Hello,

We supply test kits to water laboratories and want to offer them a benchtop automated pipetting workstation: an enclosed machine that they load, start from a computer and leave alone. We expect to sell 200 a year and would like to pay about 11,000 euros each. Our metalworking partner will build it with two fitters. Tooling may cost 20,000 euros in all.

It works on 96-well plates, eight wells at a time, with 10 to 250 microlitres per well and within 5% at 10. It fetches and drops its own disposable tips. These fit the common 200 microlitre cone and need about 10 N each to seat. We need at least ten places for ware with the ANSI/SLAS footprint that can be pipetted, and room for 40 sample tubes of 13 x 75 mm, to be emptied almost to the floor. It must also carry plates of up to 250 g from place to place, and not drop one in a power cut.

The bench space is 1,000 mm wide and 850 mm deep, handles included, under a shelf 900 mm above the bench. The machine must open for loading below that shelf too. The benches take 80 kg.

Opening it from the front should need no more than 20 N, and it should stay open by itself. All motion must stop within half a second of opening. People lean on handles, so allow 120 N there.

Rooms are at 18 to 28 °C. Surfaces are wiped with 70% ethanol, and a litre spilled inside must not reach the electrics. Staff should see from across the room that a run is on. Mains is 100 to 240 V through a C14 inlet; the computer connects by USB.

Please send us a proposal.

Kind regards

The designer's answer:

**What the work asks of the machine**

Eight tips at 10 N each push the head up with 80 N, and this sizes the gantry. The other hard limits are the shelf, the 80 kg and an error of 0.5 microlitre at the smallest volume.

**A still deck under a moving head**

The deck carries 15 nests, five columns at 140 mm and three rows at 111 mm. They span 697 mm. Moving them under a fixed head by the 596 mm of X travel would take 1,293 mm of a 1,000 mm bench, so the head moves.

It hangs from a 40 x 29 mm aluminium bridge. A bridge carried only at the rear would save a rail, but with the pipette at the front, 462 mm out, 80 N bends it by F L³/3EI = 0.47 mm. Carried at both ends over 586 mm, it bends F L³/48EI = 0.06 mm. I take two rails.

X and Y run on belts with 20-tooth pulleys: 40 mm a turn, or 0.0125 mm at 3,200 microsteps. Ball screws would be finer, but the tips don't need it and the price counts against them. Each cone has a 3.5 mm nose and the tip's mouth is 5.2 mm, so it finds a tip that stands 0.85 mm off. A rack can shift only 0.41 mm in its nest.

**Two tools, two lifts**

Pipette and gripper sit 112 mm apart on one head, which saves a second bridge. On a common lift, the idle tool would plunge into the neighbouring ware, so each has its own Tr8 x 2 screw. The lead angle is about 5 degrees, and the tools stay up without power.

The price is reach. Both tools serve four columns, or 12 nests; the fifth column is storage for the gripper alone.

**10 and 250 microlitres from one piston**

A 4 mm piston sweeps 12.6 microlitres a millimetre. The stroke of 25 mm gives 314 microlitres, with 3 mm more for blow-out. One full step of a 200-step motor on a 2 mm lead is 0.13 microlitre. A 6 mm piston would more than double that, to 0.28, over half the permitted error; a 3 mm one would need 35 mm of stroke to sweep 250 microlitres at once. Play in the screw would spoil small volumes, so the nut is spring-loaded against both flanks.

Each piston leaves its chamber through a fixed O-ring. The 1.5 mm cord lies in a 1.3 mm gap, a squeeze of 13%. Below the blow-out the same bar meets two rods and pushes the ejector down 7 mm, so dropping tips needs no motor of its own.

**Reaching the floor of a 75 mm tube**

Tubes 13 mm wide can't stand at the cones' 9 mm pitch. They stand 18 mm apart, and every second cone takes an 88 mm tip. When these touch a tube's floor, the bare cones between them are still 11 mm above the rims. Tubes are therefore handled four at a time. A milled acetal rack holds 48 and drops over two pins at the deck's left.

**Holding a plate without power**

A pinion between two racks closes both fingers equally. They open to 100 mm for a plate 85.48 mm wide. A motor alone lets go when the power fails, so a spring presses each finger shut, with an estimated 6 N. A 250 g plate weighs 2.45 N and needs friction of only 0.2 on two rubber pads.

**Opening under a shelf**

A sash sliding straight up would carry the 538 mm door to about 1,150 mm, through the shelf. A door hinged at its top swings to level, and its handle then reaches 691 mm above the bench. Gooseneck arms carry it round the fascia's lower edge.

Two 150 N gas struts work on 43 mm levers. Open, they give 2 x 150 x 43 = 12.9 N m against about 10.5 N m from a 3.4 kg door. Shut, they lie past centre and hold it closed. A sensor sees the shut arm. When the door opens, the controller brakes the axes, and after 0.3 s all motor steps are blocked.

**Frame, tray and light**

Two 5 mm aluminium side plates and four aluminium beams make the frame. The deck is 6 mm precision aluminium plate and weighs 8.3 kg. In steel it would weigh 24 kg and take the machine to about 87 kg.

A silicone strip bonded round the deck makes a tray 10 mm deep. It holds over 3 litres even with all nests in place. The supply and main board lie behind the rear wall. A blue light strip runs across the front, above the door.

**Making 200 a year**

The side covers are 700 x 744 mm with rounded corners and a chamfered rim. An injection mould of that size would exceed the tooling budget, and folded metal would need welded, ground corners. Covers and door frame are cast in polyurethane, with bonded thread inserts, and the covers are hollow at the back. The small waste bin, with 1 degree of draft, is the only custom injection moulding.

Most of the rest suits a metal shop. Fascia, sill, roof and walls are laser-cut, bent or rolled, and coated. Brackets and slides are mostly laser-cut aluminium plate. Beams are sawn bar, with the rail seats milled. Nests and pipette blocks are milled; pistons, cones and pins are turned. Rails, motors, belts, struts, supply, fan and sensors are bought.

**Order of assembly**

At some 220 working days a year each, two fitters can spend 2.2 days of work on a machine, so tools and bridge are built aside.

1. Screw the frame together, square it, then ream and dowel the rail beams.
2. Fit the bridge and belts; set the front rail to the rear one.
3. Leak-test the pipette, then hang both tools on the head and the head on the bridge.
4. Fit rear wall, boards, deck, nests, sill and feet.
5. Fit hinges, fascia, covers, door, roof and back.
6. Teach positions, weigh water, test earth and interlock. Two M6 screws lock the head for transport.

**Check against the brief**

- Space: met. 880 of 1,000 mm wide, about 743 of 850 mm deep over handle and mains switch, which leaves some 100 mm for the plugs, and 780 of 900 mm high with the door shut or open. The open door reaches some 500 mm further forward than the shut handle, past the bench's edge; the buyer must say whether the aisle is free for it.
- Mass: met, 70.8 kg of 80, which leaves 9 kg for ware and a door lock.
- Eight wells at a time: met, eight cones at the wells' 9 mm pitch.
- Places: met, 12 for pipetting, of which the waste bin takes one, so 11 against ten.
- Tubes: met, 48 against 40, but four at a time.
- Volume: met. A stroke sweeps 314 microlitres, but the tips are rated for 200, so 250 takes two draws, or one with larger tips that fit the same cone. The 5% at 10 microlitres is to be tested by weighing.
- Tip seating: to be tested. The pipette's slide should tilt about 0.4 mrad under 80 N.
- Runs left alone: not shown. How many dropped tips the bin's 0.4 litres hold has to be worked out; more need a second bin.
- Plates of 250 g, also in a power cut: to be tested.
- Opening force: to be tested. The struts ask 2 x 150 x 9.5 / 500 = 5.7 N at the handle and the weight some 2 N; compressed gas may bring it to 10 N.
- Staying open: to be tested; the margin is about a fifth.
- Stop within 0.5 s: to be tested.
- Hands kept out until all is still: missed. The door has no lock, so a quick hand can enter sooner. Before release the door needs a bought solenoid lock and a stop button: the button brakes the axes, and the lock lets go once they stand still; this adds to the price and makes the user wait a moment. The lock's place has to be worked out: against 120 N on the handle it must hold some 110 N at the sill, but 120 x 500 / 43 = 1,400 N on a strut's lever. So do its driver and the button's input on the main board, and a way to open the door in a power cut. The model has neither the lock nor the button.
- 120 N on the handle: the bar reaches 152 MPa, below the 205 MPa yield of annealed 304. The pane round its posts is to be tested. An open door gives way under this load and swings shut: it is closed by a pull on the same handle, from about (12.9 - 10.5) / 0.5 = 5 N, so with the door open the 120 N is missed. A catch that holds some 120 x 0.5 = 60 N m has to be added, or the buyer asked whether the load counts there.
- Spill: the volume is met, over 3 litres against one; the bonded joints are to be leak-tested.
- Ethanol and room temperature: to be tested, above all on the clear plastics. Ethanol crazes acrylic, so the light strip must change, say to PETG.
- Light seen across the room: to be tested.
- Mains: met, with a 100 to 240 V supply and C14 inlet.
- USB: to be tested; the rear panel has an opening for the main board's socket.
- Price and tooling: not costed. Belts, a shared head and cast covers serve them. Parts and moulds need quotes, and a first build must be timed against the 2.2 days.

One more trade-off: the pistons' home is at the top of their stroke, so tips must be emptied and dropped before homing.

design.py (build123d, millimetres) builds the pieces and their assembly, and ends with product, the parts list, where each made piece names the folder of its shop programs. Its other words: bodies: what moves as one, the first standing still; joins: how the copies of a body hold; joints: a tree, each at 0 in the pose drawn; stops: copies that meet at the end of a range; loops: pins that close a linkage; couples: gears, screws, belts and cables; followers: pushed along until they touch; springs: their two ends; cables: drawn only; order: each copy with the way it comes from, and how far; show: about six seconds of the product at work; in_place: wound, tied or threaded where it sits; yearly: how many are made in a year; spec: the ratings, loads, sizes and flows of such a product; harnesses: wires and cables with their ends, holds and runs, cut to length; tolerances: datums, sizes and fits that matter, by piece. Part 1 of 3:

FILE: design.py
"""Enclosed benchtop pipetting workstation: belt gantry, eight-channel pipette, plate gripper."""
import itertools
import math
from typing import NamedTuple

from build123d import *


# Cabinet
WIDTH, DEPTH, HEIGHT = 880, 700, 780
COVER_Z, COVER_T, COVER_R, COVER_CHAMFER, COVER_WALL = 36, 44, 32, 12, 5
WINDOW, WINDOW_R = (-293, 255, 94, 644), 40
PANE_X, PANE_T, PANE_LAP = 437.5, 4, 8
SKIN_X, SKIN_Y, SKIN_R, SHEET = 395.5, 346, 28, 1.5
FLOOR_Z, SILL_Z, FASCIA_Z, ROOF_Z, ROOF_T = 40, 86, 606, 774.5, 3
LIGHT_Z = (734, 746)
CHANNEL_Y, LIGHT_BOARD = -327.5, (750, 16)
FOOT_X, FOOT_Y = 365, 280
FRAME_X, SIDE_T = 423, 5
BEAM_W, BEAM_H, BASE_Y, BEAM_TOP, RAIL_SEAT = 40, 30, 268, 683, 1  # the rails' seats are milled into the bars
FRONT_BEAM, REAR_BEAM = (SHEET - SKIN_Y, SHEET - SKIN_Y + BEAM_W, BEAM_TOP - BEAM_H, BEAM_TOP), (262, 282, BEAM_TOP - 60, BEAM_TOP)
RAIL_Z = BEAM_TOP - RAIL_SEAT
DOWEL_D, DOWEL_L, SHIM = 6, 16, 0.8
CLEAT, CLEAT_T, CLEAT_L, CLEAT_Z = 40, 4, 600, 430
INNER_Y = SKIN_Y - SHEET
BASE_TOP = FLOOR_Z + SHEET + BEAM_H
WALL_Y, DECK_T = 264, 6
WALL_BACK, DECK_Z = WALL_Y + SHEET, BASE_TOP + DECK_T
PANEL_Z, INLET_X, FAN_X, EARTH_X, UNIT_Z, FILTER_T = 200, 345, -200, 300, 135, 4
SUPPLY_X, SUPPLY_Z = 240, 340  # on the rear wall: its terminals face the back cover, above the mains panel
BOARD_T, STANDOFF, BOARD_EDGE = 1.6, 8, 5
MAIN_BOARD, MAIN_BOARD_Y, USB_X = (140, 72), 307, -50

# Door
DOOR_X, DOOR_Y, DOOR_Z, DOOR_R, DOOR_RIM = 395, (-364, -348), (75, 613), 28, 14
GLASS_Y, GLASS_LAP = (-363, -358), 3
HANDLE_Y, HANDLE_Z, HANDLE_L, HANDLE_D, POST_X = -384, 132, 510, 10, 248
POST_Y, WASHER_T = HANDLE_Y + 3, 1
PIVOT_Y, PIVOT_Z, ARM_X, ARM_T, STRAP_W = -330, 632, 382.5, 10, 18  # gooseneck hinges behind the fascia
NECK_R, LEVER_R, LEVER_ANGLE, LEVER_W, DOOR_OPEN = (35, 51), 43, 18, 14, 90
LAND_Y, LAND_Z = 18, 15  # from the pivot: the flat that the door sensor sees
BLOCK_X, STOP_PAD, STOP_PAD_T = 394, (15, 30), 2  # the open door's stop, along its lever
STRUT_X, ANCHOR_Y, ANCHOR_Z = 413.5, -149, 658  # the levers lie 10 degrees past centre when shut

# Deck: ANSI/SLAS 1-2004 footprint and 4-2004 well positions
SBS, NEST_CLEAR, NEST_SIZE, NEST_FLOOR, NEST_H = (127.76, 85.48), (128.3, 86.1), (137, 95), 4, 9
COLUMN, ROW, LEFT_COLUMN, FRONT_ROW = 140, 111, -212, -161  # both tools serve the 12 working nests; the fifth column is the gripper's store
PITCH, TUBE_PITCH, WARE_H, BIN, BIN_H = 9, 18, 50, (125, 83), 48
SAMPLE_AT, SAMPLE_RACK, SAMPLE_H, SAMPLE_FLOOR, SAMPLE_PITCH, SAMPLE_PINS = (-311, -34), (56, 328), 60, 25, 17, 308  # loaded by hand
TIP_L, COLLAR, TIP_SEAT = 51, 9, 7
LONG_TIP_L = 88  # four of these, on every second cone, reach the tubes' floors while the bare cones stay above the rims
LONG_RACK_H = WARE_H + LONG_TIP_L - TIP_L

# Gantry
HEAD_X, HEAD_Y = 12, FRONT_ROW
X_RANGE, Y_RANGE = (-310, 286), (-29, 271)  # the cones reach x = -334 to 262, the gripper -222 to 374
X_RAIL_Y, X_RAIL_L, Y_RAIL_L, X_BLOCK, Y_BLOCKS = (-314, 272), 740, 440, 37, (-25, 35)
FRONT_SEAT, REAR_SEAT = (X_RAIL_Y[0] - 8.5, FRONT_BEAM[1]), (REAR_BEAM[0], X_RAIL_Y[1] + 7.5)  # the rear rail lies against its shoulder; the front one is set to it
SHOE_Z, SHOE_T, SHOE_X = 698, 6, 67
BRIDGE_Y = (-318, 281)
BRIDGE_Z = SHOE_Z + SHOE_T
BRIDGE_TOP = BRIDGE_Z - RAIL_SEAT + BEAM_H
BRIDGE_MID = BRIDGE_Z + BEAM_H / 2
X_MID = HEAD_X + sum(X_RANGE) / 2
PULLEY_R, BELT_BACK, BELT_W, BELT_OUT, BELT_LEAD, BRACKET_T = 6.1, 6.75, 6, 17.5, 40, 4
X_MOTOR, X_IDLER, Y_MOTOR, Y_IDLER = -390, 390, 205, -260
YOKE_V, YOKE_TOP = (-45, -15), 741
X_BELT_Z, Y_BELT_Z = BRIDGE_TOP + BELT_BACK, YOKE_TOP + BELT_BACK
X_BELT_Y, Y_BELT_U = REAR_BEAM[1] + BRACKET_T - BELT_OUT, BELT_OUT - BRACKET_T - BEAM_W / 2
X_SENSOR = HEAD_X + X_RANGE[0] - 16
X_STOPS = [HEAD_X + at + side * SHOE_X for at, side in zip(X_RANGE, (-1, 1))]
Y_STOPS = [HEAD_Y + at + v for at, v in zip(Y_RANGE, YOKE_V)]
BUMPER, LOCK_Y = 4, -327
CHAIN_W, CHAIN_H, CHAIN_R, CHAIN_FLOOR, CHAIN_HOLES, TRAY_HOLES = 24, 15, 28, 2.5, 8, 14
CHAIN_RISE = 2 * CHAIN_R + CHAIN_H
X_CHAIN_Y, X_CHAIN_Z, Y_CHAIN_U, Y_CHAIN_Y, Y_CHAIN_Z, MAST_V = 312, 626, 38, -70, 692.5, -30

# Head: u along x and v along y from the head's middle
HEAD_U, HEAD_V, HEAD_Z, HEAD_CORNER = 106, (-62, 68), 259, (28, 16)
NOTCH_V, NOTCH_Z = 48, 312  # in the cover's right side: gripped ware rises through it
PLATE_V, PLATE_T, TOP_Z, TOP_T = 60, 8, 678, 10
PIPETTE_U, PIPETTE_Z, PIPETTE_RANGE = -36, 254, (-105, 95)
GRIPPER_U, GRIPPER_Z, GRIPPER_RANGE = 76, 262, (-94, 66)
Z_RAIL_U, Z_RAIL_Z, Z_RAIL_L, SLIDE_V, SLIDE_U, SLIDE_TOP = 36, 465, 245, (39, 47), (20, 66), 97
CHANNEL_W, CHANNEL_V = 30, 58  # the pipette's slide straddles its rail
SCREW_U, SCREW_V, SCREW_L, LEAD, Z_SENSOR_V, WIRE_V = 82, 36, 240, 2, 4, -20
Y_SENSOR, LOOP_U, SADDLE_EAR = (-23.5, -54), 59, 10
HEAD_BOARD, HEAD_BOARD_Z, HOLDER_V = (140, 84), 622, -8
Z_HOME = Z_RAIL_Z + 100
PIPETTE_BLOCK, GRIPPER_BLOCK = Z_HOME - PIPETTE_RANGE[1], Z_HOME - GRIPPER_RANGE[1]
MOTOR_S, MOTOR_HOLES, MOTOR_L, SENSOR_L, SENSOR_GAP = 42.3, (-15.5, 15.5), 40, 40, 0.5  # NEMA 17

# Pipette: z from the cylinder block's underside. A 4 mm piston sweeps 314 microlitres in 25 mm.
CHANNELS = [PITCH * (k - 3.5) for k in range(8)]
CONE_Z, CONE_D, CONE_TAPER, NOZZLE_D = -51, 4.75, 0.07, 5.5  # tip cone 200
NOSE_D, NOSE_L, KEY, KEY_L = 3.5, 1, 1.55, 2.3  # the chamfer finds a tip that stands 0.85 off; a 1.5 hex key fits the bore
EJECTOR_H, SLEEVE_Z, SLEEVE_L, SLEEVE_D = 20, -42.5, 32.5, 7
BLOCK_H, CHAMBER, NOZZLE_SEAT, SEAL_T, BAR_Z, BAR_H, SHELF_T = 52, 42, 4, 4, 82, 26, 6
PISTON_D, PISTON_L, STROKE, BLOW_OUT, EJECT = 4, 61, 25, 3, 7
DRIVE_U, GUIDE_V, RODS, PISTON_SENSOR = 16, (-30, 30), ((7.5, -18), (-7.5, 18)), (-5, -27)
PISTON_SCREW_L, NUT_HOLES = 75, 19
POST_ZONE, CHANNEL_ZONE = 0.04, 0.05  # position tolerances: the bar runs free, and the pistons stand central in their seals
PISTON_RANGE = (-BLOW_OUT - EJECT, STROKE)
SEAL_TOP, SHELF_Z = BLOCK_H + SEAL_T, BAR_Z + BAR_H + STROKE
SPACER_L = BAR_Z + PISTON_RANGE[0] - SEAL_TOP

# Gripper: z from the body's underside; the rear jaw is drawn, and the front one is its copy
FINGER_V, FINGER_T, FINGER_W, FINGER_Z, JAW_BAR, PAD_T = 56, 3, 14, -85, (46, 14), 3
BODY_T, JAW_Z, JAW_BLOCK, JAW_RAIL, JAW_TRAVEL, JAW_SENSOR = 6, -10, 39.5, 34, 11, (-17, -26.5)
MODULE, TEETH, BACKLASH, RACK_V, RACK_U, RACK_H, LUG_V, SPRING_L = 1, 24, 0.1, (-10, 28), 17, 8, 46, 21
JAW_LEAD = math.pi * MODULE * TEETH

X, Y, Z = Vector(1, 0, 0), Vector(0, 1, 0), Vector(0, 0, 1)
CUT = Mode.SUBTRACT


def grid(*axes):
    """Every combination of the given x, y and z values."""
    return list(itertools.product(*[a if hasattr(a, "__iter__") else [a] for a in axes]))


def row(count, pitch, middle=0):
    return [middle + pitch * (k - (count - 1) / 2) for k in range(count)]


def polar(r, angle):
    return r * math.cos(math.radians(angle)), r * math.sin(math.radians(angle))


def facing(points, way, x_dir=None):
    """Places at these points, with their z along way."""
    return [Plane(p, x_dir=x_dir or (Y if way.X else X), z_dir=way).location for p in points]


class Rail(NamedTuple):
    """A miniature ball rail and its carriage."""
    w: float
    h: float
    pitch: float
    sink: float
    top: float
    gap: float
    block_w: float
    block_l: float
    along: float
    across: float
    deep: float

    def holes(self, length, middle=0):
        return row(int((length - 10) // self.pitch) + 1, self.pitch, middle)


RAIL15 = Rail(15, 10, 40, 4.5, 16, 4, 32, 58.8, 25, 25, 4)
RAIL12 = Rail(12, 8, 25, 4.5, 13, 3, 27, 45.4, 20, 20, 3.5)
RAIL9 = Rail(9, 6.5, 20, 3.5, 10, 2, 20, 28.9, 10, 15, 3)

HERE, TURNED = Location(), Rot(0, 0, 180)
BRIDGE, HEAD = Pos(HEAD_X, 0, 0), Pos(HEAD_X, HEAD_Y, 0)
PIPETTE, GRIPPER = HEAD * Pos(PIPETTE_U, 0, PIPETTE_Z), HEAD * Pos(GRIPPER_U, 0, GRIPPER_Z)
JAWS = [GRIPPER, GRIPPER * TURNED]
PIVOT = Pos(0, PIVOT_Y, PIVOT_Z)
CLEATS = [Pos(s * FRAME_X, y, z) * Rot(tilt, 0, 90 - 90 * s) for y, z, tilt in ((0, ROOF_Z, 0), (INNER_Y, CLEAT_Z, -90)) for s in (1, -1)]
NESTS = [Pos(LEFT_COLUMN + i * COLUMN, FRONT_ROW + k * ROW, DECK_Z) for k in range(3) for i in range(5)]
SAMPLES, RACK_PINS = Pos(*SAMPLE_AT, DECK_Z), grid(SAMPLE_AT[0], row(2, SAMPLE_PINS, SAMPLE_AT[1]), BASE_TOP)
SAMPLE_TUBES = grid(row(3, SAMPLE_PITCH), row(16, TUBE_PITCH), SAMPLE_FLOOR)
SEATS = [nest * Pos(0, 0, NEST_FLOOR) for nest in NESTS]
LEVER = polar(LEVER_R, LEVER_ANGLE)
(FRONT_Y, FRONT_Z), (REAR_Y, REAR_Z) = [(sum(beam[:2]) / 2, sum(beam[2:]) / 2) for beam in (FRONT_BEAM, REAR_BEAM)]
DOWELS = grid(FRAME_X, FRONT_Y, row(2, 18, FRONT_Z)) + grid(FRAME_X, REAR_Y, row(2, 18, REAR_Z))
SADDLES = {"holder": grid((-LOOP_U, LOOP_U), HOLDER_V, 543), "pipette": [(-LOOP_U, SLIDE_V[0], 410)], "gripper": [(LOOP_U, SLIDE_V[0], 450), (28, SLIDE_V[0], 362)]}
SKIN_SCREW_X = FRAME_X - CLEAT + 6
MAIN_POSTS = grid(row(2, MAIN_BOARD[0] - 2 * BOARD_EDGE), row(2, MAIN_BOARD[1] - 2 * BOARD_EDGE, MAIN_BOARD_Y), BASE_TOP)
HEAD_POSTS = grid(row(2, HEAD_BOARD[0] - 2 * BOARD_EDGE), HOLDER_V + SHEET, row(2, HEAD_BOARD[1] - 2 * BOARD_EDGE, HEAD_BOARD_Z))
Z_STOPS = [(side * (SCREW_U - 6), PLATE_V, z) for side, (low, high) in ((-1, PIPETTE_RANGE), (1, GRIPPER_RANGE))
           for z in row(2, high - low + PLATE_T + 7, Z_HOME + SLIDE_TOP + (PLATE_T - high + low) / 2)]  # screw heads meet the nut arms
BUFFERS = grid((-340, 340), DOOR_Y[1], SILL_Z - 5)
FASCIA_STUDS = grid(row(3, 340), -INNER_Y, BEAM_TOP - 20)
PANEL_STUDS, COVER_STUD, WALL_STUD = grid((EARTH_X, -EARTH_X), SKIN_Y, UNIT_Z + 40), [(-EARTH_X, SKIN_Y, PANEL_Z + 50)], [(-EARTH_X, 315, BASE_TOP)]  # earth


class Screws(NamedTuple):
    """A set of screws: points lie on the face under the grip, way runs from head to tip, grip is what they clamp."""
    standard: str
    m: int
    length: float
    grip: float
    way: Vector
    points: list
    frames: list = [HERE]
    mirrored: bool = False
    washer: float = 0  # captive; covers a wide hole, or keeps the tip off the floor of a bought unit's short thread

    def heads(self):
        return [Vector(p) - self.way * self.grip for p in self.points]

    def places(self):
        places = facing(self.heads(), -self.way)
        if self.mirrored:
            places += facing([(-p.X, p.Y, p.Z) for p in self.heads()], self.way)
        return [frame * place for frame in self.frames for place in places]

    def moved(self, frame):
        return self._replace(points=[(frame * Pos(p)).position for p in self.points])


CAP, BUTTON, SUNK = "ISO4762", "ISO7380", "ISO10642"
COARSE = {3: 0.5, 4: 0.7, 5: 0.8, 6: 1, 8: 1.25}
CLEARANCE = {3: 3.4, 4: 4.5, 5: 5.5, 6: 6.6}
SCREWS = {  # on the door, the gantry and the head, screws and nuts are fitted with thread locker
    "Base screw": Screws(BUTTON, 5, 20, SIDE_T, -X, grid(FRAME_X, row(2, 20, -BASE_Y) + row(2, 20, BASE_Y), BASE_TOP - BEAM_H / 2), mirrored=True),
    "Beam screw": Screws(BUTTON, 5, 20, SIDE_T, -X, grid(FRAME_X, row(2, 16, FRONT_Y), FRONT_Z) + grid(FRAME_X, REAR_Y, row(2, 40, REAR_Z)), mirrored=True),
    "Cleat screw": Screws(BUTTON, 4, 10, CLEAT_T, X, grid(0, (-250, 250), -25), CLEATS),
    "Cover screw": Screws(BUTTON, 4, 12, SIDE_T, X, grid(FRAME_X + SIDE_T, (-317, 285), (230, 540)) + grid(FRAME_X + SIDE_T, (-200, 150), 700), mirrored=True, washer=0.8),
    "Roof screw": Screws(BUTTON, 4, 8, ROOF_T, -Z, grid((-SKIN_SCREW_X, SKIN_SCREW_X), row(5, 140), ROOF_Z)),
    "Back screw": Screws(BUTTON, 4, 6, SHEET, -Y, grid((-SKIN_SCREW_X, SKIN_SCREW_X), INNER_Y, row(5, 140, CLEAT_Z))),
    "Sill screw": Screws(BUTTON, 4, 10, SHEET, Z, grid((-140, 140), (-BASE_Y, BASE_Y), FLOOR_Z + SHEET)),
    "Deck screw": Screws(SUNK, 5, 16, DECK_T, -Z, grid(row(3, 300), (13 - BASE_Y, BASE_Y - 13), BASE_TOP)),
    "Nest screw": Screws(SUNK, 4, 10, NEST_FLOOR, -Z, grid((-45, 45), 0, 0), NESTS),
    "Wall foot screw": Screws(BUTTON, 4, 10, SHEET, -Z, grid((-330, -120, 120, 330), WALL_Y + 12, BASE_TOP)),
    "Wall head screw": Screws(BUTTON, 4, 10, SHEET + SHIM, Z, grid(row(3, 330), WALL_Y + 12, REAR_BEAM[2])),
    "Supply screw": Screws(BUTTON, 3, 4, SHEET, Y, grid(row(2, 77, SUPPLY_X), WALL_BACK, row(2, 117, SUPPLY_Z)), washer=0.5),
    "Fan screw": Screws(BUTTON, 4, 40, SHEET + FILTER_T, -Y, grid(row(2, 50, FAN_X), INNER_Y, row(2, 50, UNIT_Z))),
    "Main board screw": Screws(BUTTON, 3, 6, BOARD_T, -Z, [Vector(p) + Z * STANDOFF for p in MAIN_POSTS]),
    "Pivot screw": Screws(BUTTON, 6, 20, SIDE_T, -X, [(FRAME_X, 0, -22), (FRAME_X, 19, -9), (FRAME_X, 17, 11)], [PIVOT], True),
    "Door screw": Screws(CAP, 4, 25, STRAP_W, -Y, grid(row(2, 2 * ARM_X + ARM_T), DOOR_Y[1], (490, 560))),
    "Handle screw": Screws(BUTTON, 4, 30, GLASS_Y[1] + WASHER_T - POST_Y, -Y, grid((-POST_X, POST_X), POST_Y, HANDLE_Z)),
    "X rail screw": Screws(CAP, 3, 12, 5.5, -Z, grid(RAIL15.holes(X_RAIL_L, X_MID), X_RAIL_Y, RAIL_Z)),
    "X block screw": Screws(CAP, 3, 10, SHOE_T, -Z, grid(row(2, 25, -X_BLOCK) + row(2, 25, X_BLOCK), row(2, 25, X_RAIL_Y[0]) + row(2, 25, X_RAIL_Y[1]), SHOE_Z), [BRIDGE], washer=0.5),
    "Shoe screw": Screws(CAP, 4, 16, SHOE_T, Z, grid((-11, 11), (-291, -277, 228, 246), BRIDGE_Z), [BRIDGE]),
    "X bracket screw": Screws(CAP, 4, 12, BRACKET_T, -Y, grid(row(2, 24, X_MOTOR) + row(2, 24, X_IDLER), REAR_BEAM[1], 656)),
    "X tray screw": Screws(BUTTON, 4, 10, SHEET, -Y, grid(row(3, 150, -165), REAR_BEAM[1], 656)),
    "X chain screw": Screws(BUTTON, 3, 6, CHAIN_FLOOR + SHEET, -Z, grid(X_MID - 10, row(2, TRAY_HOLES, X_CHAIN_Y), X_CHAIN_Z - SHEET)),
    "X chain end screw": Screws(CAP, 3, 10, SHOE_T, -Z, grid(-10, row(2, CHAIN_HOLES, X_CHAIN_Y), SHOE_Z), [BRIDGE], washer=1),
    "X lock screw": Screws(CAP, 6, 55, 24, Z, [(HEAD_X, LOCK_Y, FRONT_BEAM[2])]),  # transit locks, backed off for use
    "X motor screw": Screws(CAP, 3, 8, BRACKET_T, Y, grid(row(2, 31, X_MOTOR), REAR_BEAM[1] + BRACKET_T, row(2, 31, X_BELT_Z))),
    "X clamp screw": Screws(CAP, 3, 10, 5, -Z, grid((-7, 7), row(2, 13, X_BELT_Y), BRIDGE_TOP), [BRIDGE]),
    "Y rail screw": Screws(CAP, 3, 12, 5.5, Z, grid(0, RAIL15.holes(Y_RAIL_L, HEAD_Y + sum(Y_RANGE + Y_BLOCKS) / 2), BRIDGE_Z), [BRIDGE]),
    "Y bracket screw": Screws(BUTTON, 4, 12, BRACKET_T, X, grid(-BEAM_W / 2, row(2, 26, Y_IDLER) + [115, 165], BRIDGE_MID), [BRIDGE]),
    "Y tray screw": Screws(BUTTON, 4, 10, SHEET, -X, grid(BEAM_W / 2, (-190, -60), BRIDGE_MID), [BRIDGE]),
    "Y chain screw": Screws(BUTTON, 3, 6, CHAIN_FLOOR + SHEET, -Z, grid(row(2, TRAY_HOLES, Y_CHAIN_U), Y_CHAIN_Y - 10, Y_CHAIN_Z - SHEET), [BRIDGE]),
    "Y chain end screw": Screws(BUTTON, 3, 5, 2, -Z, grid(row(2, CHAIN_HOLES, Y_CHAIN_U), MAST_V - 10, Y_CHAIN_Z + CHAIN_RISE + 1), [HEAD]),
    "Y lock screw": Screws(CAP, 6, 25, 11, X, [(-36, sum(YOKE_V) / 2, BRIDGE_MID)], [HEAD]),
    "Y motor screw": Screws(SUNK, 3, 8, BRACKET_T, -X, grid(-BEAM_W / 2 - BRACKET_T, row(2, 31, Y_MOTOR), row(2, 31, Y_BELT_Z)), [BRIDGE]),
    "Y clamp screw": Screws(CAP, 3, 10, 5, -Z, grid(row(2, 13, Y_BELT_U), row(2, 14, sum(YOKE_V) / 2), YOKE_TOP), [HEAD]),
    "Y block screw": Screws(CAP, 3, 14, TOP_T, Z, grid(row(2, 25), row(2, 25, Y_BLOCKS[0]) + row(2, 25, Y_BLOCKS[1]), TOP_Z + TOP_T), [HEAD], washer=0.5),
    "Yoke screw": Screws(CAP, 4, 20, TOP_T, Z, grid(-30, row(2, 16, sum(YOKE_V) / 2), TOP_Z + TOP_T), [HEAD]),
    "Mast screw": Screws(BUTTON, 4, 10, 2, -Z, grid(68, (-48, -36), TOP_Z + TOP_T), [HEAD]),
    "Head plate screw": Screws(CAP, 4, 20, TOP_T, -Z, grid((-95, -58, 58, 95), PLATE_V + PLATE_T / 2, TOP_Z), [HEAD]),
    "Head cover screw": Screws(BUTTON, 3, 8, SHEET, -X, grid(HEAD_U - SHEET, PLATE_V + PLATE_T / 2, (300, 630)) + [(HEAD_U - SHEET, -38, TOP_Z + 4)], [HEAD], True),
    "Holder screw": Screws(BUTTON, 4, 10, SHEET, Z, grid((-58, 58), 5, TOP_Z), [HEAD]),
    "Head board screw": Screws(BUTTON, 3, 6, BOARD_T, Y, [Vector(p) - Y * STANDOFF for p in HEAD_POSTS], [HEAD]),
    "Z rail screw": Screws(CAP, 3, 10, 3.5, Y, grid((-Z_RAIL_U, Z_RAIL_U), PLATE_V, RAIL12.holes(Z_RAIL_L, Z_RAIL_Z)), [HEAD]),
    "Z stop screw": Screws(CAP, 4, 8, 0, Y, Z_STOPS, [HEAD]),
    "Holder saddle screw": Screws(BUTTON, 3, 6, 2 + SHEET, Y, [(u, v + SHEET, z + SADDLE_EAR) for u, v, z in SADDLES["holder"]], [HEAD]),
    "Slide saddle screw": Screws(BUTTON, 3, 8, 2, Y, [(u, v, z + SADDLE_EAR) for u, v, z in SADDLES["pipette"] + SADDLES["gripper"]], [HEAD]),
    "Z motor screw": Screws(CAP, 3, 14, TOP_T, Z, grid(row(2, 31, -SCREW_U) + row(2, 31, SCREW_U), row(2, 31, SCREW_V), TOP_Z + TOP_T), [HEAD]),
    "Pipette block screw": Screws(CAP, 3, 12, PLATE_T, Y, grid(row(2, 20, -Z_RAIL_U), SLIDE_V[1], row(2, 20, PIPETTE_BLOCK)), [HEAD], washer=1),
    "Gripper block screw": Screws(CAP, 3, 12, PLATE_T, Y, grid(row(2, 20, Z_RAIL_U), SLIDE_V[1], row(2, 20, GRIPPER_BLOCK)), [HEAD], washer=1),
    "Pipette arm screw": Screws(BUTTON, 4, 16, PLATE_T, -Z, grid((-30, -56), sum(SLIDE_V) / 2, PIPETTE_BLOCK + SLIDE_TOP), [HEAD]),
    "Gripper arm screw": Screws(BUTTON, 4, 16, PLATE_T, -Z, grid((30, 56), sum(SLIDE_V) / 2, GRIPPER_BLOCK + SLIDE_TOP), [HEAD]),
    "Pipette nut screw": Screws(CAP, 3, 10, 3.5, Z, grid(row(2, 16, -SCREW_U), SCREW_V, PIPETTE_BLOCK + SLIDE_TOP), [HEAD]),
    "Gripper nut screw": Screws(CAP, 3, 10, 3.5, Z, grid(row(2, 16, SCREW_U), SCREW_V, GRIPPER_BLOCK + SLIDE_TOP), [HEAD]),
    "Pipette screw": Screws(BUTTON, 4, 16, PLATE_T, -Y, grid((-7, 7), SLIDE_V[0], (10, 30)), [PIPETTE]),
    "Seal screw": Screws(CAP, 3, 10, SEAL_T, -Z, grid(-7.5, row(3, 27), BLOCK_H), [PIPETTE]),
    "Post screw": Screws(CAP, 4, 12, SHELF_T, -Z, grid(DRIVE_U, GUIDE_V, SHELF_Z), [PIPETTE]),
    "Piston motor screw": Screws(SUNK, 3, 10, SHELF_T, Z, grid(row(2, 31, DRIVE_U), MOTOR_HOLES, SHELF_Z + SHELF_T), [PIPETTE]),
    "Piston nut screw": Screws(CAP, 3, 10, 3.5, Z, grid(DRIVE_U, row(2, NUT_HOLES), BAR_Z), [PIPETTE]),
    "Gripper screw": Screws(CAP, 4, 16, BODY_T, Z, grid((-48, -32), sum(SLIDE_V) / 2, BODY_T), [GRIPPER]),
    "Jaw motor screw": Screws(SUNK, 3, 10, BODY_T, Z, grid(MOTOR_HOLES, MOTOR_HOLES, BODY_T), [GRIPPER]),
    "Jaw rail screw": Screws(CAP, 3, 8, 3, Z, grid(0, row(2, RAIL9.pitch, JAW_RAIL), 0), JAWS),
    "Spring guide screw": Screws(BUTTON, 3, 25, 0, -Y, [(RACK_U, LUG_V + 5, JAW_Z + RACK_H / 2)], JAWS),
    "Finger screw": Screws(BUTTON, 3, 6, FINGER_T, Z, grid(row(2, RAIL9.across), row(2, RAIL9.along, JAW_BLOCK), JAW_Z), JAWS, washer=0.5),
    "Rack screw": Screws(BUTTON, 3, 8, FINGER_T, Z, grid(RACK_U, (13, 21), JAW_Z), JAWS),
}
STUDS = {  # turned pieces with a threaded end: its size, its length along z, and what it screws into
    "Piston": (3, 6, "Piston bar"), "Push rod": (3, -6, "Ejector"), "Guide post": (5, -8, "Cylinder block"), "Nozzle": (4, 6, "Cylinder block"),
    "Pivot pin": (6, -ARM_T, "Door arm"), "Lever pin": (6, -ARM_T, "Door arm"), "Anchor pin": (6, -11, "Anchor nut"), "Idler pin": (5, -11, "Idler nut"),
}


# Features, for use inside a BuildPart

def rect(a0, a1, b0, b1, r=0, grow=0):
    r = r and r + grow
    return [(a0 - grow, b0 - grow, r), (a1 + grow, b0 - grow, r), (a1 + grow, b1 + grow, r), (a0 - grow, b1 + grow, r)]


def centred(size, r=0, grow=0):
    return rect(*row(2, size[0]), *row(2, size[1]), r, grow)


def section(axis, at):
    return Plane.YZ.offset(at) if axis.X else Plane.XZ.offset(-at) if axis.Y else Plane.XY.offset(at)


def prism(axis, start, end, corners, mode=Mode.ADD):
    """Extrudes an outline along an axis; a corner's third number is its radius."""
    with BuildSketch(section(axis, start)) as outline:
        Polygon(*[c[:2] for c in corners], align=None)
        for a, b, *r in corners:
            if any(r):
                fillet(outline.vertices().sort_by_distance((a, b))[0], r[0])
    extrude(outline.sketch, end - start, dir=axis, mode=mode)


def fold(axis, start, end, points, t=SHEET, r=None):
    """A bent sheet: points run along the middle of its thickness, r is the outside radius."""
    with BuildSketch(section(axis, start)) as profile:
        with BuildLine():
            FilletPolyline(points, radius=(r or 2 * t) - t / 2)
        trace(line_width=t)
    extrude(profile.sketch, end - start, dir=axis)


def turn(*points, mode=Mode.ADD):
    """Revolves (diameter, z) points about z."""
    with BuildSketch(Plane.XZ) as profile:
        Polygon(*[(d / 2, z) for d, z in points], align=None)
    revolve(profile.sketch, Axis.Z, mode=mode)


def rounds(points, way, d, length, mode=Mode.ADD):
    with Locations(facing(points, way)):
        Cylinder(d / 2, length, align=(Align.CENTER, Align.CENTER, Align.MIN), mode=mode)


def holes(points, way, d, depth):
    rounds(points, way, d, depth, CUT)


def sinks(points, way, d):
    with Locations(facing(points, way)):
        Cone(d / 2, 0, d / 2, align=(Align.CENTER, Align.CENTER, Align.MIN), mode=CUT)


def threads(points, way, m, depth):
    """Blind tapped holes, drilled three pitches deeper than the thread."""
    core, floor = m - COARSE[m], depth + 3 * COARSE[m]
    with BuildPart() as hole:
        turn((0, 0), (m, 0), (m, depth), (core, depth), (core, floor), (0, floor + 0.3 * core))
    with Locations(facing(points, way)):
        add(hole.part, mode=CUT)


def tap(*names, through=None, frame=HERE):
    for s in (SCREWS[name].moved(frame) for name in names):
        if through:
            holes(s.points, s.way, s.m, through)
        else:
            threads(s.points, s.way, s.m, math.ceil(s.length - s.grip + 1))


def clear(*names, frame=HERE):
    for s in (SCREWS[name].moved(frame) for name in names):
        holes(s.heads(), s.way, CLEARANCE[s.m], s.grip)
        if s.standard == SUNK:
            sinks(s.heads(), s.way, 2.3 * s.m)


def stud(name):
    """Profile of a threaded end from its shoulder at z = 0, with relief and chamfer."""
    m, length, _ = STUDS[name]
    way, root, relief = math.copysign(1, length), round(m - 1.4 * COARSE[m], 1), 1 if m < 4 else 1.5
    return [(root, 0), (root, way * relief), (m, way * relief), (m, length - way * 0.5), (m - 1, length), (0, length)]


def tommy_hole(z, d=3):
    """Takes the bar by which a round piece is tightened."""
    holes([(0, 6, z)], -Y, d, 12)


ORIGIN = [(0, 0, 0)]


# Cabinet

def make_right_cover():
    outline, face = rect(-DEPTH / 2, DEPTH / 2, COVER_Z, HEIGHT, COVER_R), WIDTH / 2
    with BuildPart() as hollow:
        prism(X, face - COVER_T, face - COVER_WALL, rect(-DEPTH / 2, DEPTH / 2, COVER_Z, HEIGHT, COVER_R, -COVER_WALL))
        chamfer(hollow.faces().sort_by(Axis.X)[-1].edges(), COVER_CHAMFER - 3)
    with BuildPart() as cover:
        prism(X, face - COVER_T, face, outline)
        chamfer(cover.faces().sort_by(Axis.X)[-1].edges(), COVER_CHAMFER)
        add(hollow.part, mode=CUT)
        prism(X, FRAME_X, face, rect(*WINDOW, WINDOW_R), CUT)
        prism(X, FRAME_X, PANE_X, rect(*WINDOW, WINDOW_R, PANE_LAP + 1), CUT)
        rounds(SCREWS["Cover screw"].points, X, 14, 8)
        holes(SCREWS["Cover screw"].points, X, 5.1, 8)
    return cover.part


def make_left_cover():
    return mirror(make_right_cover(), Plane.YZ)


def make_side_window():
    with BuildPart() as pane:
        prism(X, 0, PANE_T, rect(*WINDOW, WINDOW_R, PANE_LAP))
    return pane.part


def make_side_plate():
    with BuildPart() as plate:
        prism(X, FRAME_X, FRAME_X + SIDE_T, rect(-DEPTH / 2, DEPTH / 2, COVER_Z, HEIGHT, COVER_R, -9))
        prism(X, FRAME_X, FRAME_X + SIDE_T, rect(*WINDOW, WINDOW_R, 1), CUT)
        clear("Base screw", "Beam screw")
        holes(DOWELS, X, DOWEL_D, SIDE_T)
        holes(SCREWS["Cover screw"].points, -X, 5.5, SIDE_T)  # the cover grows more than the plate
        for cleat in CLEATS[::2]:
            tap("Cleat screw", through=SIDE_T, frame=cleat)
        clear("Pivot screw", frame=PIVOT)
        holes([(FRAME_X, ANCHOR_Y, ANCHOR_Z)], X, 6.4, SIDE_T)
    return plate.part


def make_base_beam():
    with BuildPart() as beam:
        prism(X, 0, FRAME_X, rect(*row(2, BEAM_W, BASE_Y), BASE_TOP - BEAM_H, BASE_TOP))
        tap("Base screw")
        threads([(FOOT_X, FOOT_Y, BASE_TOP - BEAM_H)], Z, 8, 20)
        mirror(about=Plane.YZ)
        tap("Deck screw", "Wall foot screw", "Sill screw")
    return beam.part


def rail_beam(bar, seat):
    """A bar between the side plates, with a rail's seat along its top."""
    prism(X, 0, FRAME_X, rect(*bar))
    prism(X, 0, FRAME_X, rect(*seat, RAIL_Z, BEAM_TOP), CUT)
    tap("Beam screw")
    holes(DOWELS, -X, DOWEL_D, DOWEL_L - SIDE_T + 2)
    mirror(about=Plane.YZ)
    tap("X rail screw")


def make_front_beam():
    sensor = (ARM_X + ARM_T / 2, PIVOT_Y + LAND_Y, FRONT_BEAM[2])
    with BuildPart() as beam:
        rail_beam(FRONT_BEAM, FRONT_SEAT)
        holes(FASCIA_STUDS, Y, 7, BEAM_W)
        sinks(FASCIA_STUDS, Y, 11)  # clear of the studs' flanges
        holes([sensor], Z, 5, BEAM_H)
        holes([sensor], Z, 6.5, 19)
        tap("X lock screw", through=BEAM_H)
        holes(SCREWS["X lock screw"].points, Z, 6.5, 14)
    return beam.part


def make_rear_beam():
    with BuildPart() as beam:
        rail_beam(REAR_BEAM, REAR_SEAT)
        tap("X bracket screw", "X tray screw", "Wall head screw")
    return beam.part


def make_cleat():
    with BuildPart() as cleat:
        prism(Y, *row(2, CLEAT_L), [(0, 0), (-CLEAT, 0), (-CLEAT, -CLEAT_T), (-CLEAT_T, -CLEAT_T), (-CLEAT_T, -CLEAT), (0, -CLEAT)])
        clear("Cleat screw")
        tap("Roof screw", through=CLEAT_T, frame=CLEATS[0].inverse())
    return cleat.part


def skirt(side, top):
    """A rounded lower edge of the cabinet, under a base beam."""
    y, z = side * (SKIN_Y - SHEET / 2), FLOOR_Z + SHEET / 2
    fold(X, -SKIN_X, SKIN_X, [(y, top), (y, z), (side * (BASE_Y - BEAM_W / 2), z)], r=SKIN_R)
    holes(grid((-FOOT_X, FOOT_X), side * FOOT_Y, FLOOR_Z), Z, 9, SHEET)
    clear("Sill screw")


def make_sill():
    with BuildPart() as sill:
        skirt(-1, SILL_Z)
    return sill.part


def make_mains_panel():
    with BuildPart() as panel:
        skirt(1, PANEL_Z)
        clear("Back screw", "Fan screw")
        holes(PANEL_STUDS, -Y, 4, SHEET)
        with BuildSketch(section(Y, SKIN_Y)):  # inlet, USB socket and fan guard
            with Locations((INLET_X, UNIT_Z)):
                RectangleRounded(27.5, 47.5, 1)
            with Locations((USB_X, BASE_TOP + STANDOFF + BOARD_T + 5.5)):
                RectangleRounded(16, 15, 1)
            with Locations((FAN_X, UNIT_Z)), GridLocations(0, 7, 1, 6):
                SlotOverall(50, 4)
        extrude(amount=SHEET, mode=CUT)
    return panel.part


def make_fascia():
    """Its top is folded back into the channel of the light strip, and its lower edge away from the hands."""
    y, z, back = SHEET / 2 - SKIN_Y, LIGHT_Z[0] - SHEET / 2, CHANNEL_Y + SHEET / 2
    with BuildPart() as fascia:
        fold(X, -SKIN_X, SKIN_X, [(y + 10, FASCIA_Z - 3), (y, FASCIA_Z - 3), (y, z), (back, z), (back, LIGHT_Z[0] + 20)])
        for side in (1, -1):  # the door arms pass here
            prism(X, side * (ARM_X - 5), side * SKIN_X, rect(-SKIN_Y, y + 10, FASCIA_Z - 5, FASCIA_Z), CUT)
    return fascia.part


def make_roof():
    y, z = INNER_Y + ROOF_T / 2, ROOF_Z + ROOF_T / 2
    with BuildPart() as roof:
        fold(X, -SKIN_X, SKIN_X, [(-y, LIGHT_Z[1]), (-y, z), (y, z), (y, LIGHT_Z[0])], ROOF_T, SKIN_R)
        clear("Roof screw")
    return roof.part


def make_back_cover():
    y, low, high = SKIN_Y - SHEET / 2, PANEL_Z + SHEET, LIGHT_Z[0] - SHEET
    with BuildPart() as cover:
        fold(X, -360, 360, [(y - 20, low), (y, low), (y, high), (y - 20, high)])  # the flanges end short of the X motor
        prism(Y, INNER_Y, SKIN_Y, rect(-SKIN_X, SKIN_X, low + 3, high - 3, 2))
        clear("Back screw")
        holes(COVER_STUD, -Y, 4, SHEET)
        with BuildSketch(section(Y, SKIN_Y)):
            with Locations((110, SUPPLY_Z + 120)), GridLocations(10, 75, 48, 2):  # six times the door's gaps, so that the cooling air leaves here
                SlotOverall(60, 4, rotation=90)
        extrude(amount=SHEET, mode=CUT)
    return cover.part


def make_rear_wall():
    """Its foot is the shelf of the main board."""
    y, low, high = WALL_Y + SHEET / 2, BASE_TOP + SHEET / 2, REAR_BEAM[2] - SHIM - SHEET / 2  # shims are picked to fill the gap
    with BuildPart() as wall:
        fold(X, 1 - FRAME_X, FRAME_X - 1, [(INNER_Y - 0.5, low), (y, low), (y, high), (WALL_Y + 19, high)])
        clear("Wall foot screw", "Wall head screw", "Supply screw")
        holes(MAIN_POSTS, Z, 4.2, SHEET)
        holes(WALL_STUD, Z, 4, SHEET)
    return wall.part


def make_light_strip():
    with BuildPart() as strip:
        prism(Y, 0, 6, rect(-SKIN_X, SKIN_X, 0, LIGHT_Z[1] - LIGHT_Z[0] - 0.3))
    return strip.part


def make_deck():
    with BuildPart() as deck:
        prism(Z, BASE_TOP, DECK_Z, rect(1 - FRAME_X, FRAME_X - 1, 1 - INNER_Y, WALL_Y - 0.5, 2))
        clear("Deck screw")
        holes([place.position for place in SCREWS["Nest screw"].places()], -Z, 4, NEST_FLOOR + DECK_T)
        holes(RACK_PINS, Z, DOWEL_D, DECK_T)
    return deck.part


def make_sample_rack():
    """Takes 48 tubes 13 x 75, and drops over two pins of the deck."""
    mouths, pins = [(x, y, SAMPLE_H) for x, y, _ in SAMPLE_TUBES], grid(0, row(2, SAMPLE_PINS), 0)
    with BuildPart() as rack:
        prism(Z, 0, SAMPLE_H, centred(SAMPLE_RACK, 3))
        holes(mouths, -Z, 13.4, SAMPLE_H - SAMPLE_FLOOR)
        sinks(mouths, -Z, 14.6)
        holes(pins, Z, DOWEL_D + 0.5, 12)
        sinks(pins, Z, 9)
    return rack.part


def make_nest():
    """SBS nest: eight locators with lead-ins; corners and sides stay open."""
    with BuildPart() as nest:
        prism(Z, 0, NEST_H, centred(NEST_SIZE, 4))
        prism(Z, NEST_FLOOR, NEST_H, centred(NEST_CLEAR), CUT)
        chamfer(nest.faces().sort_by(Axis.Z)[-1].inner_wires()[0].edges(), 2)
        for gap in (centred((76, 100)), centred((140, 34))):
            prism(Z, NEST_FLOOR, NEST_H, gap, CUT)
        with Locations((0, 0, NEST_H)), GridLocations(*NEST_SIZE, 2, 2):
            Box(35, 35, 2 * (NEST_H - NEST_FLOOR), mode=CUT)
        clear("Nest screw")
    return nest.part


def make_waste_bin():
    """Drops freely into an SBS nest."""
    with BuildPart() as box:
        prism(Z, 0, BIN_H, centred(BIN))
        draft(box.faces().sort_by(Axis.Z)[1:-1], Plane.XY, -1)
        fillet(box.edges().sort_by(Axis.Z)[:-4], 4)
        offset(amount=-2, openings=box.faces().sort_by(Axis.Z)[-1])
    return box.part


def board(size, mounted=True):
    with BuildPart() as pcb:
        prism(Z, 0, BOARD_T, centred(size))
        if mounted:
            with GridLocations(size[0] - 2 * BOARD_EDGE, size[1] - 2 * BOARD_EDGE, 2, 2):
                Hole(1.6)
    return pcb.part


def make_main_board():
    return board(MAIN_BOARD)


def make_head_board():
    return board(HEAD_BOARD)


def make_light_board():
    return board(LIGHT_BOARD, False)


# Door

def door_outline(inset):
    return rect(-DOOR_X, DOOR_X, *DOOR_Z, DOOR_R, -inset)


def make_door_frame():
    with BuildPart() as frame:
        prism(Y, *DOOR_Y, door_outline(0))
        fillet(frame.faces().sort_by(Axis.Y)[0].edges(), 3)
        prism(Y, *DOOR_Y, door_outline(DOOR_RIM + GLASS_LAP), CUT)
        prism(Y, DOOR_Y[0], GLASS_Y[1], door_outline(DOOR_RIM - 2), CUT)
        holes(SCREWS["Door screw"].points, -Y, 5.1, 8)
        holes(BUFFERS, -Y, 4.1, 12)
    return frame.part


def make_door_pane():
    with BuildPart() as pane:
        prism(Y, *GLASS_Y, door_outline(DOOR_RIM - 1.5))
        holes(grid((-POST_X, POST_X), GLASS_Y[0], HANDLE_Z), Y, 8.5, GLASS_Y[1] - GLASS_Y[0])  # spacers in them bear the screws' preload
    return pane.part


def make_handle():
    with BuildPart() as bar:
        rounds([(-HANDLE_L / 2, 0, 0)], X, HANDLE_D, HANDLE_L)
        holes(grid((-POST_X, POST_X), HANDLE_D / 2, 0), -Y, 4, HANDLE_D)
        holes(grid((-POST_X, POST_X), HANDLE_D / 2, 0), -Y, 8.2, 2)
    return bar.part


def make_handle_post():
    return sleeve(8, 5, GLASS_Y[0] - WASHER_T - POST_Y)


def make_door_arm():
    """Gooseneck that swings round the fascia's lower edge; its spoke is the strut's lever."""
    span, back = (ARM_X, ARM_X + ARM_T), DOOR_Y[1] - PIVOT_Y
    with BuildPart() as arm:
        with BuildSketch(section(X, ARM_X)):
            Circle(NECK_R[1])
            Circle(NECK_R[0], mode=CUT)
            Polygon((0, 0), (back, 0), (back, -60), (60, -60), polar(60, LEVER_ANGLE), align=None, mode=Mode.INTERSECT)
            with Locations(polar(LEVER_R / 2, LEVER_ANGLE)):
                Rectangle(LEVER_R, LEVER_W, rotation=LEVER_ANGLE)
            with Locations((0, 0), LEVER):
                Circle(8.5)
        extrude(amount=ARM_T)
        prism(X, *span, [(back, -40), (back, -152), (back + STRAP_W, -152, 3), (back + STRAP_W, -62, 6), (14, -45)])
        prism(X, *span, rect(*row(2, 12, LAND_Y), 5, LAND_Z))
        holes([(ARM_X, 0, 0), (ARM_X, *LEVER)], X, 6, ARM_T)
        clear("Door screw", frame=PIVOT.inverse())
    return arm.part


def by_open_lever(start, end, gap, back):
    """A rectangle along the open door's lever, from gap in front of its leading edge to back behind it."""
    corners = rect(start, end, -LEVER_W / 2 - gap, back - LEVER_W / 2)
    return [tuple(Vector(*c[:2]).rotate(Axis.Z, LEVER_ANGLE - DOOR_OPEN))[:2] for c in corners]


def make_pivot_block():
    """Bears the door's pivot; its lug stands inside the gooseneck and stops the lever."""
    with BuildPart() as block:
        prism(X, ARM_X, BLOCK_X, [(-12, -32, 3), (4, -32), (4, -15), (-12, -15, 3)])
        prism(X, ARM_X, BLOCK_X, by_open_lever(0, LEVER_R, STOP_PAD_T, LEVER_W), CUT)
        prism(X, BLOCK_X, FRAME_X, [(-12, -32, 3), (10, -32, 3), (28, -14, 3), (28, 19, 3), (-12, 19, 3)])
        threads(SCREWS["Pivot screw"].points, -X, 6, 18)
        holes([(BLOCK_X, 0, 0)], X, 12, FRAME_X - BLOCK_X)
    return block.part


def make_left_pivot_block():
    return mirror(make_pivot_block(), Plane.YZ)


def make_stop_pad():
    with BuildPart() as pad:
        prism(Z, 0, STOP_PAD_T, rect(*row(2, ARM_T), *STOP_PAD, 1))
    return pad.part


def make_pivot_pin():
    with BuildPart() as pin:
        turn((0, 30), (8.95, 30), (9.95, 29.5), (9.95, 0), *stud("Pivot pin"))
        tommy_hole(25)
    return pin.part


def strut_pin(name, reach):
    """Stands the strut's eye off by reach; the groove takes a DIN 6799 clip."""
    with BuildPart() as pin:
        turn((0, reach + 9), (5, reach + 9), (5.95, reach + 8.5), (5.95, reach), (10, reach), (10, 0), *stud(name))
        turn((5, reach + 6.4), (7, reach + 6.4), (7, reach + 7.15), (5, reach + 7.15), mode=CUT)
        tommy_hole(reach - 3)
    return pin.part


def make_lever_pin():
    return strut_pin("Lever pin", STRUT_X - ARM_X - ARM_T - 3.2)


def make_anchor_pin():
    return strut_pin("Anchor pin", FRAME_X - STRUT_X - 3.2)


# Gantry

def make_bridge():
    with BuildPart() as bridge:
        prism(Y, *BRIDGE_Y, rect(*row(2, BEAM_W), BRIDGE_Z, BRIDGE_TOP))
        tap("Shoe screw", "Y rail screw", "Y bracket screw", "Y tray screw", "X clamp screw")
        holes([(-BEAM_W / 2, HEAD_Y + sum(YOKE_V) / 2, BRIDGE_MID)], X, 6.5, 11)  # transit lock
    return bridge.part


def make_front_shoe():
    with BuildPart() as shoe:
        prism(Z, SHOE_Z, BRIDGE_Z, rect(-SHOE_X, SHOE_X, *row(2, 38, X_RAIL_Y[0]), 3))
        prism(Z, SHOE_Z, BRIDGE_Z, rect(*row(2, BEAM_W), LOCK_Y - 10, -268, 3))
        holes([(0, LOCK_Y, SHOE_Z)], Z, 6.5, SHOE_T)  # transit lock
        clear("X block screw", "Shoe screw")
    return shoe.part


def make_rear_shoe():
    """Its ends meet the bumpers at the ends of travel; its tail draws the cable chain."""
    with BuildPart() as shoe:
        prism(Z, SHOE_Z, BRIDGE_Z, rect(-SHOE_X, SHOE_X, *row(2, 38, X_RAIL_Y[1]), 3))
        prism(Z, SHOE_Z, BRIDGE_Z, rect(*row(2, BEAM_W), 218, X_CHAIN_Y + 16, 3))
        clear("X block screw", "Shoe screw", "X chain end screw")
        holes(grid(12, row(2, 10, X_CHAIN_Y), SHOE_Z), Z, 3.4, SHOE_T)  # cable tie
    return shoe.part


def make_x_motor_bracket():
    y, stop = REAR_BEAM[1], X_STOPS[0] - BUMPER
    with BuildPart() as bracket:
        prism(Y, y, y + BRACKET_T, rect(X_MOTOR - 25, stop, 640, X_BELT_Z + 24, 3))
        prism(Y, y, y + BRACKET_T, rect(X_MOTOR, X_SENSOR + 10, *row(2, 22, BRIDGE_MID), 3))
        holes([(X_MOTOR, y, X_BELT_Z)], Y, 22.5, BRACKET_T)
        holes([(X_SENSOR, y, BRIDGE_MID)], Y, 5, BRACKET_T)
        clear("X bracket screw", "X motor screw")
    return bracket.part


def make_x_idler_bracket():
    y, stop = REAR_BEAM[1], X_STOPS[1] + BUMPER
    with BuildPart() as bracket:
        prism(Y, y, y + BRACKET_T, rect(stop, X_IDLER + 19, 640, X_BELT_Z + 12, 3))
        prism(Y, y, y + BRACKET_T, rect(*row(2, 16, X_IDLER), *row(2, 5.4, X_BELT_Z), 2.5), CUT)  # tensions the belt
        clear("X bracket screw")
    return bracket.part


def make_y_motor_bracket():
    u, stop = -BEAM_W / 2, Y_STOPS[1] + BUMPER
    with BuildPart() as bracket:
        prism(X, u - BRACKET_T, u, [(stop, 708, 3), (Y_MOTOR + 25, 708, 3), (Y_MOTOR + 25, ROOF_Z - 5, 3), (Y_MOTOR - 25, ROOF_Z - 5, 3), (stop, 750, 3)])
        holes([(u, Y_MOTOR, Y_BELT_Z)], -X, 22.5, BRACKET_T)
        clear("Y bracket screw", "Y motor screw")
    return bracket.part


def make_y_idler_bracket():
    u, stop = -BEAM_W / 2, Y_STOPS[0] - BUMPER
    with BuildPart() as bracket:
        prism(X, u - BRACKET_T, u, rect(Y_IDLER - 25, stop, 708, Y_BELT_Z + 12, 1))
        prism(X, u - BRACKET_T, u, rect(*row(2, 16, Y_IDLER), *row(2, 5.4, Y_BELT_Z), 2.5), CUT)  # tensions the belt
        clear("Y bracket screw")
    return bracket.part


def make_idler_pin():
    start, end = BELT_OUT - BRACKET_T - 4.5, BELT_OUT - BRACKET_T + 4.5
    with BuildPart() as pin:
        turn((0, end + 2.6), (5, end + 2.6), (5.98, end + 2.1), (5.98, start), (10, start), (10, 0), *stud("Idler pin"))
        turn((5, end), (7, end), (7, end + 0.75), (5, end + 0.75), mode=CUT)  # DIN 6799
        tommy_hole(start / 2)
    return pin.part


def make_x_tray():
    y, z = REAR_BEAM[1] + SHEET / 2, X_CHAIN_Z - SHEET / 2
    with BuildPart() as tray:
        fold(X, -340, X_MID + 22, [(y, 668), (y, z), (X_CHAIN_Y + 18, z)])
        clear("X tray screw")
        holes(SCREWS["X chain screw"].points, Z, 4.2, SHEET)
        holes(grid(X_MID + 14, row(2, 10, X_CHAIN_Y), X_CHAIN_Z), -Z, 3.4, SHEET)  # cable tie
    return tray.part


def make_y_tray():
    u, z = BEAM_W / 2 + SHEET / 2, Y_CHAIN_Z - SHEET / 2
    with BuildPart() as tray:
        fold(Y, -255, Y_CHAIN_Y + 22, [(u, 730), (u, z), (Y_CHAIN_U + 15, z)])
        clear("Y tray screw")
        holes(SCREWS["Y chain screw"].points, Z, 4.2, SHEET)
        holes(grid(row(2, 10, Y_CHAIN_U), Y_CHAIN_Y + 14, Y_CHAIN_Z), -Z, 3.4, SHEET)  # cable tie
    return tray.part


def make_yoke():
    """Reaches over the bridge to the belt, and meets the bumpers at the ends of travel."""
    foot = TOP_Z + TOP_T
    with BuildPart() as yoke:
        prism(Y, *YOKE_V, [(-36, foot), (-22, foot), (-22, YOKE_TOP - 5, 5.5), (5, YOKE_TOP - 5), (5, YOKE_TOP), (-36, YOKE_TOP, 5)])
        tap("Yoke screw")
        tap("Y clamp screw", through=5)
        tap("Y lock screw", through=14)
    return yoke.part


def make_chain_mast():
    low, high = TOP_Z + TOP_T + 1, Y_CHAIN_Z + CHAIN_RISE + 2
    with BuildPart() as mast:
        fold(Y, MAST_V - 25, MAST_V + 18, [(74, low), (56, low), (56, high), (Y_CHAIN_U - 15, high)], 2)
        clear("Mast screw", "Y chain end screw")
        holes(grid(row(2, 10, Y_CHAIN_U), MAST_V + 12, high - 1), Z, 3.4, 2)  # cable tie
    return mast.part


# Head

def head_outline(inset, back):
    u, v, (cu, cv) = HEAD_U - inset, HEAD_V[0] + inset, HEAD_CORNER
    return [(-u, back), (-u, v + cv), (cu - u, v), (u - cu, v), (u, v + cv), (u, back)]


def make_head_cover():
    with BuildPart() as cover:
        fold(Z, HEAD_Z, TOP_Z + TOP_T, head_outline(SHEET / 2, HEAD_V[1]))
        fillet(cover.edges().filter_by(Axis.X).group_by(Axis.Y)[-1].group_by(Axis.Z)[0], 14)
        prism(Z, HEAD_Z, NOTCH_Z, [(HEAD_U - 2, -52), (HEAD_U + 2, -52), (HEAD_U + 2, NOTCH_V), (HEAD_U - 6, NOTCH_V), (HEAD_U - 6, -45)], CUT)
        for side in (1, -1):
            holes([(side * u, v, z) for u, v, z in SCREWS["Head cover screw"].points], X * side, 3.4, SHEET)
    return cover.part

def make_top_plate():
    with BuildPart() as plate:
        prism(Z, TOP_Z, TOP_Z + TOP_T, [(u, v + 1, 3) for u, v in head_outline(SHEET, HEAD_V[1] + 5)])
        tap("Head cover screw")
        for v, d in ((SCREW_V, 22.5), (Z_SENSOR_V, 5), (WIRE_V, 22)):
            holes([(SCREW_U + 4 * (v == WIRE_V), v, TOP_Z)], Z, d, TOP_T)
        split(bisect_by=Plane.YZ)
        mirror(about=Plane.YZ)
        holes([(*Y_SENSOR, TOP_Z)], Z, 5, TOP_T)
        clear("Y block screw", "Yoke screw", "Head plate screw", "Z motor screw")
        tap("Mast screw", "Holder screw", through=TOP_T)
    return plate.part


def make_head_plate():
    with BuildPart() as plate:
        prism(Y, PLATE_V, PLATE_V + PLATE_T, rect(0, HEAD_U - SHEET, HEAD_Z + 15, TOP_Z))
        tap("Head cover screw", "Head plate screw")
        mirror(about=Plane.YZ)
        tap("Z rail screw", "Z stop screw", through=PLATE_T)
    return plate.part


def make_board_holder():
    v, z = HOLDER_V + SHEET / 2, TOP_Z - SHEET / 2
    with BuildPart() as holder:
        fold(X, *row(2, HEAD_BOARD[0] + 6), [(v, 535), (v, z), (12, z)])
        clear("Holder screw")
        holes(HEAD_POSTS + SCREWS["Holder saddle screw"].points, -Y, 4.2, SHEET)
    return holder.part


def make_pipette_slide():
    """A channel, which keeps the row of cones level while it presses tips on."""
    span = PIPETTE_Z + 2, PIPETTE_BLOCK + SLIDE_TOP
    with BuildPart() as slide:
        prism(Y, SLIDE_V[0], CHANNEL_V, rect(-SLIDE_U[1], SLIDE_U[1] - 2 * Z_RAIL_U, *span))
        prism(Y, SLIDE_V[1], CHANNEL_V, rect(*row(2, CHANNEL_W, -Z_RAIL_U), *span), CUT)
        clear("Pipette block screw")
        clear("Pipette screw", frame=HEAD.inverse() * PIPETTE)
        tap("Pipette arm screw", "Slide saddle screw")
    return slide.part


def make_gripper_slide():
    with BuildPart() as slide:
        prism(Y, *SLIDE_V, rect(*SLIDE_U, GRIPPER_Z + BODY_T, GRIPPER_BLOCK + SLIDE_TOP))
        clear("Gripper block screw")
        tap("Gripper screw", frame=HEAD.inverse() * GRIPPER)
        tap("Gripper arm screw")
        tap("Slide saddle screw", through=PLATE_T)
    return slide.part


def make_nut_arm():
    """Joins a slide to its lead nut; the tongue trips the home sensor, and the heel meets the stops."""
    with BuildPart() as arm:
        prism(Z, 0, PLATE_T, [(SLIDE_U[0], 36, 2), (SCREW_U - 14, 36, 4), (SCREW_U - 14, 22), (SCREW_U - 6, -2, 3), (SCREW_U + 6, -2, 3), (SCREW_U + 14, 22), (SCREW_U + 14, PLATE_V - 1, 2),
                              (SCREW_U - 14, PLATE_V - 1, 2), (SCREW_U - 14, 50, 4), (SLIDE_U[0], 50, 2)])
        holes([(SCREW_U, SCREW_V, 0)], Z, 10.4, PLATE_T)
        clear("Gripper arm screw", frame=Pos(0, 0, -GRIPPER_BLOCK - SLIDE_TOP))
        tap("Gripper nut screw", through=PLATE_T, frame=Pos(0, 0, -GRIPPER_BLOCK - SLIDE_TOP))
    return arm.part


# Pipette

def make_cylinder_block():
    with BuildPart() as block:
        prism(Z, 0, BLOCK_H, rect(-12, 28, -SLIDE_V[0], SLIDE_V[0]))
        holes(grid(0, CHANNELS, BLOCK_H), -Z, 6.6, 1.6)  # squeezed 13%, an O-ring spreads to 1.64: floor and seal plate hold it still
        holes(grid(0, CHANNELS, BLOCK_H), -Z, PISTON_D + 0.5, CHAMBER)
        holes(grid(0, CHANNELS, 0), Z, 4, BLOCK_H - CHAMBER)
        holes(grid(0, CHANNELS, 0), Z, 4.6, NOZZLE_SEAT + 1.5)  # the nozzles' seals, 20% squeeze
        holes(grid(0, CHANNELS, 0), Z, NOZZLE_D + 0.1, NOZZLE_SEAT)
        holes([(*rod, 0) for rod in RODS], Z, 4.5, BLOCK_H)
        threads(grid(DRIVE_U, GUIDE_V, BLOCK_H), -Z, 5, 9)
        tap("Pipette screw", "Seal screw")
    return block.part
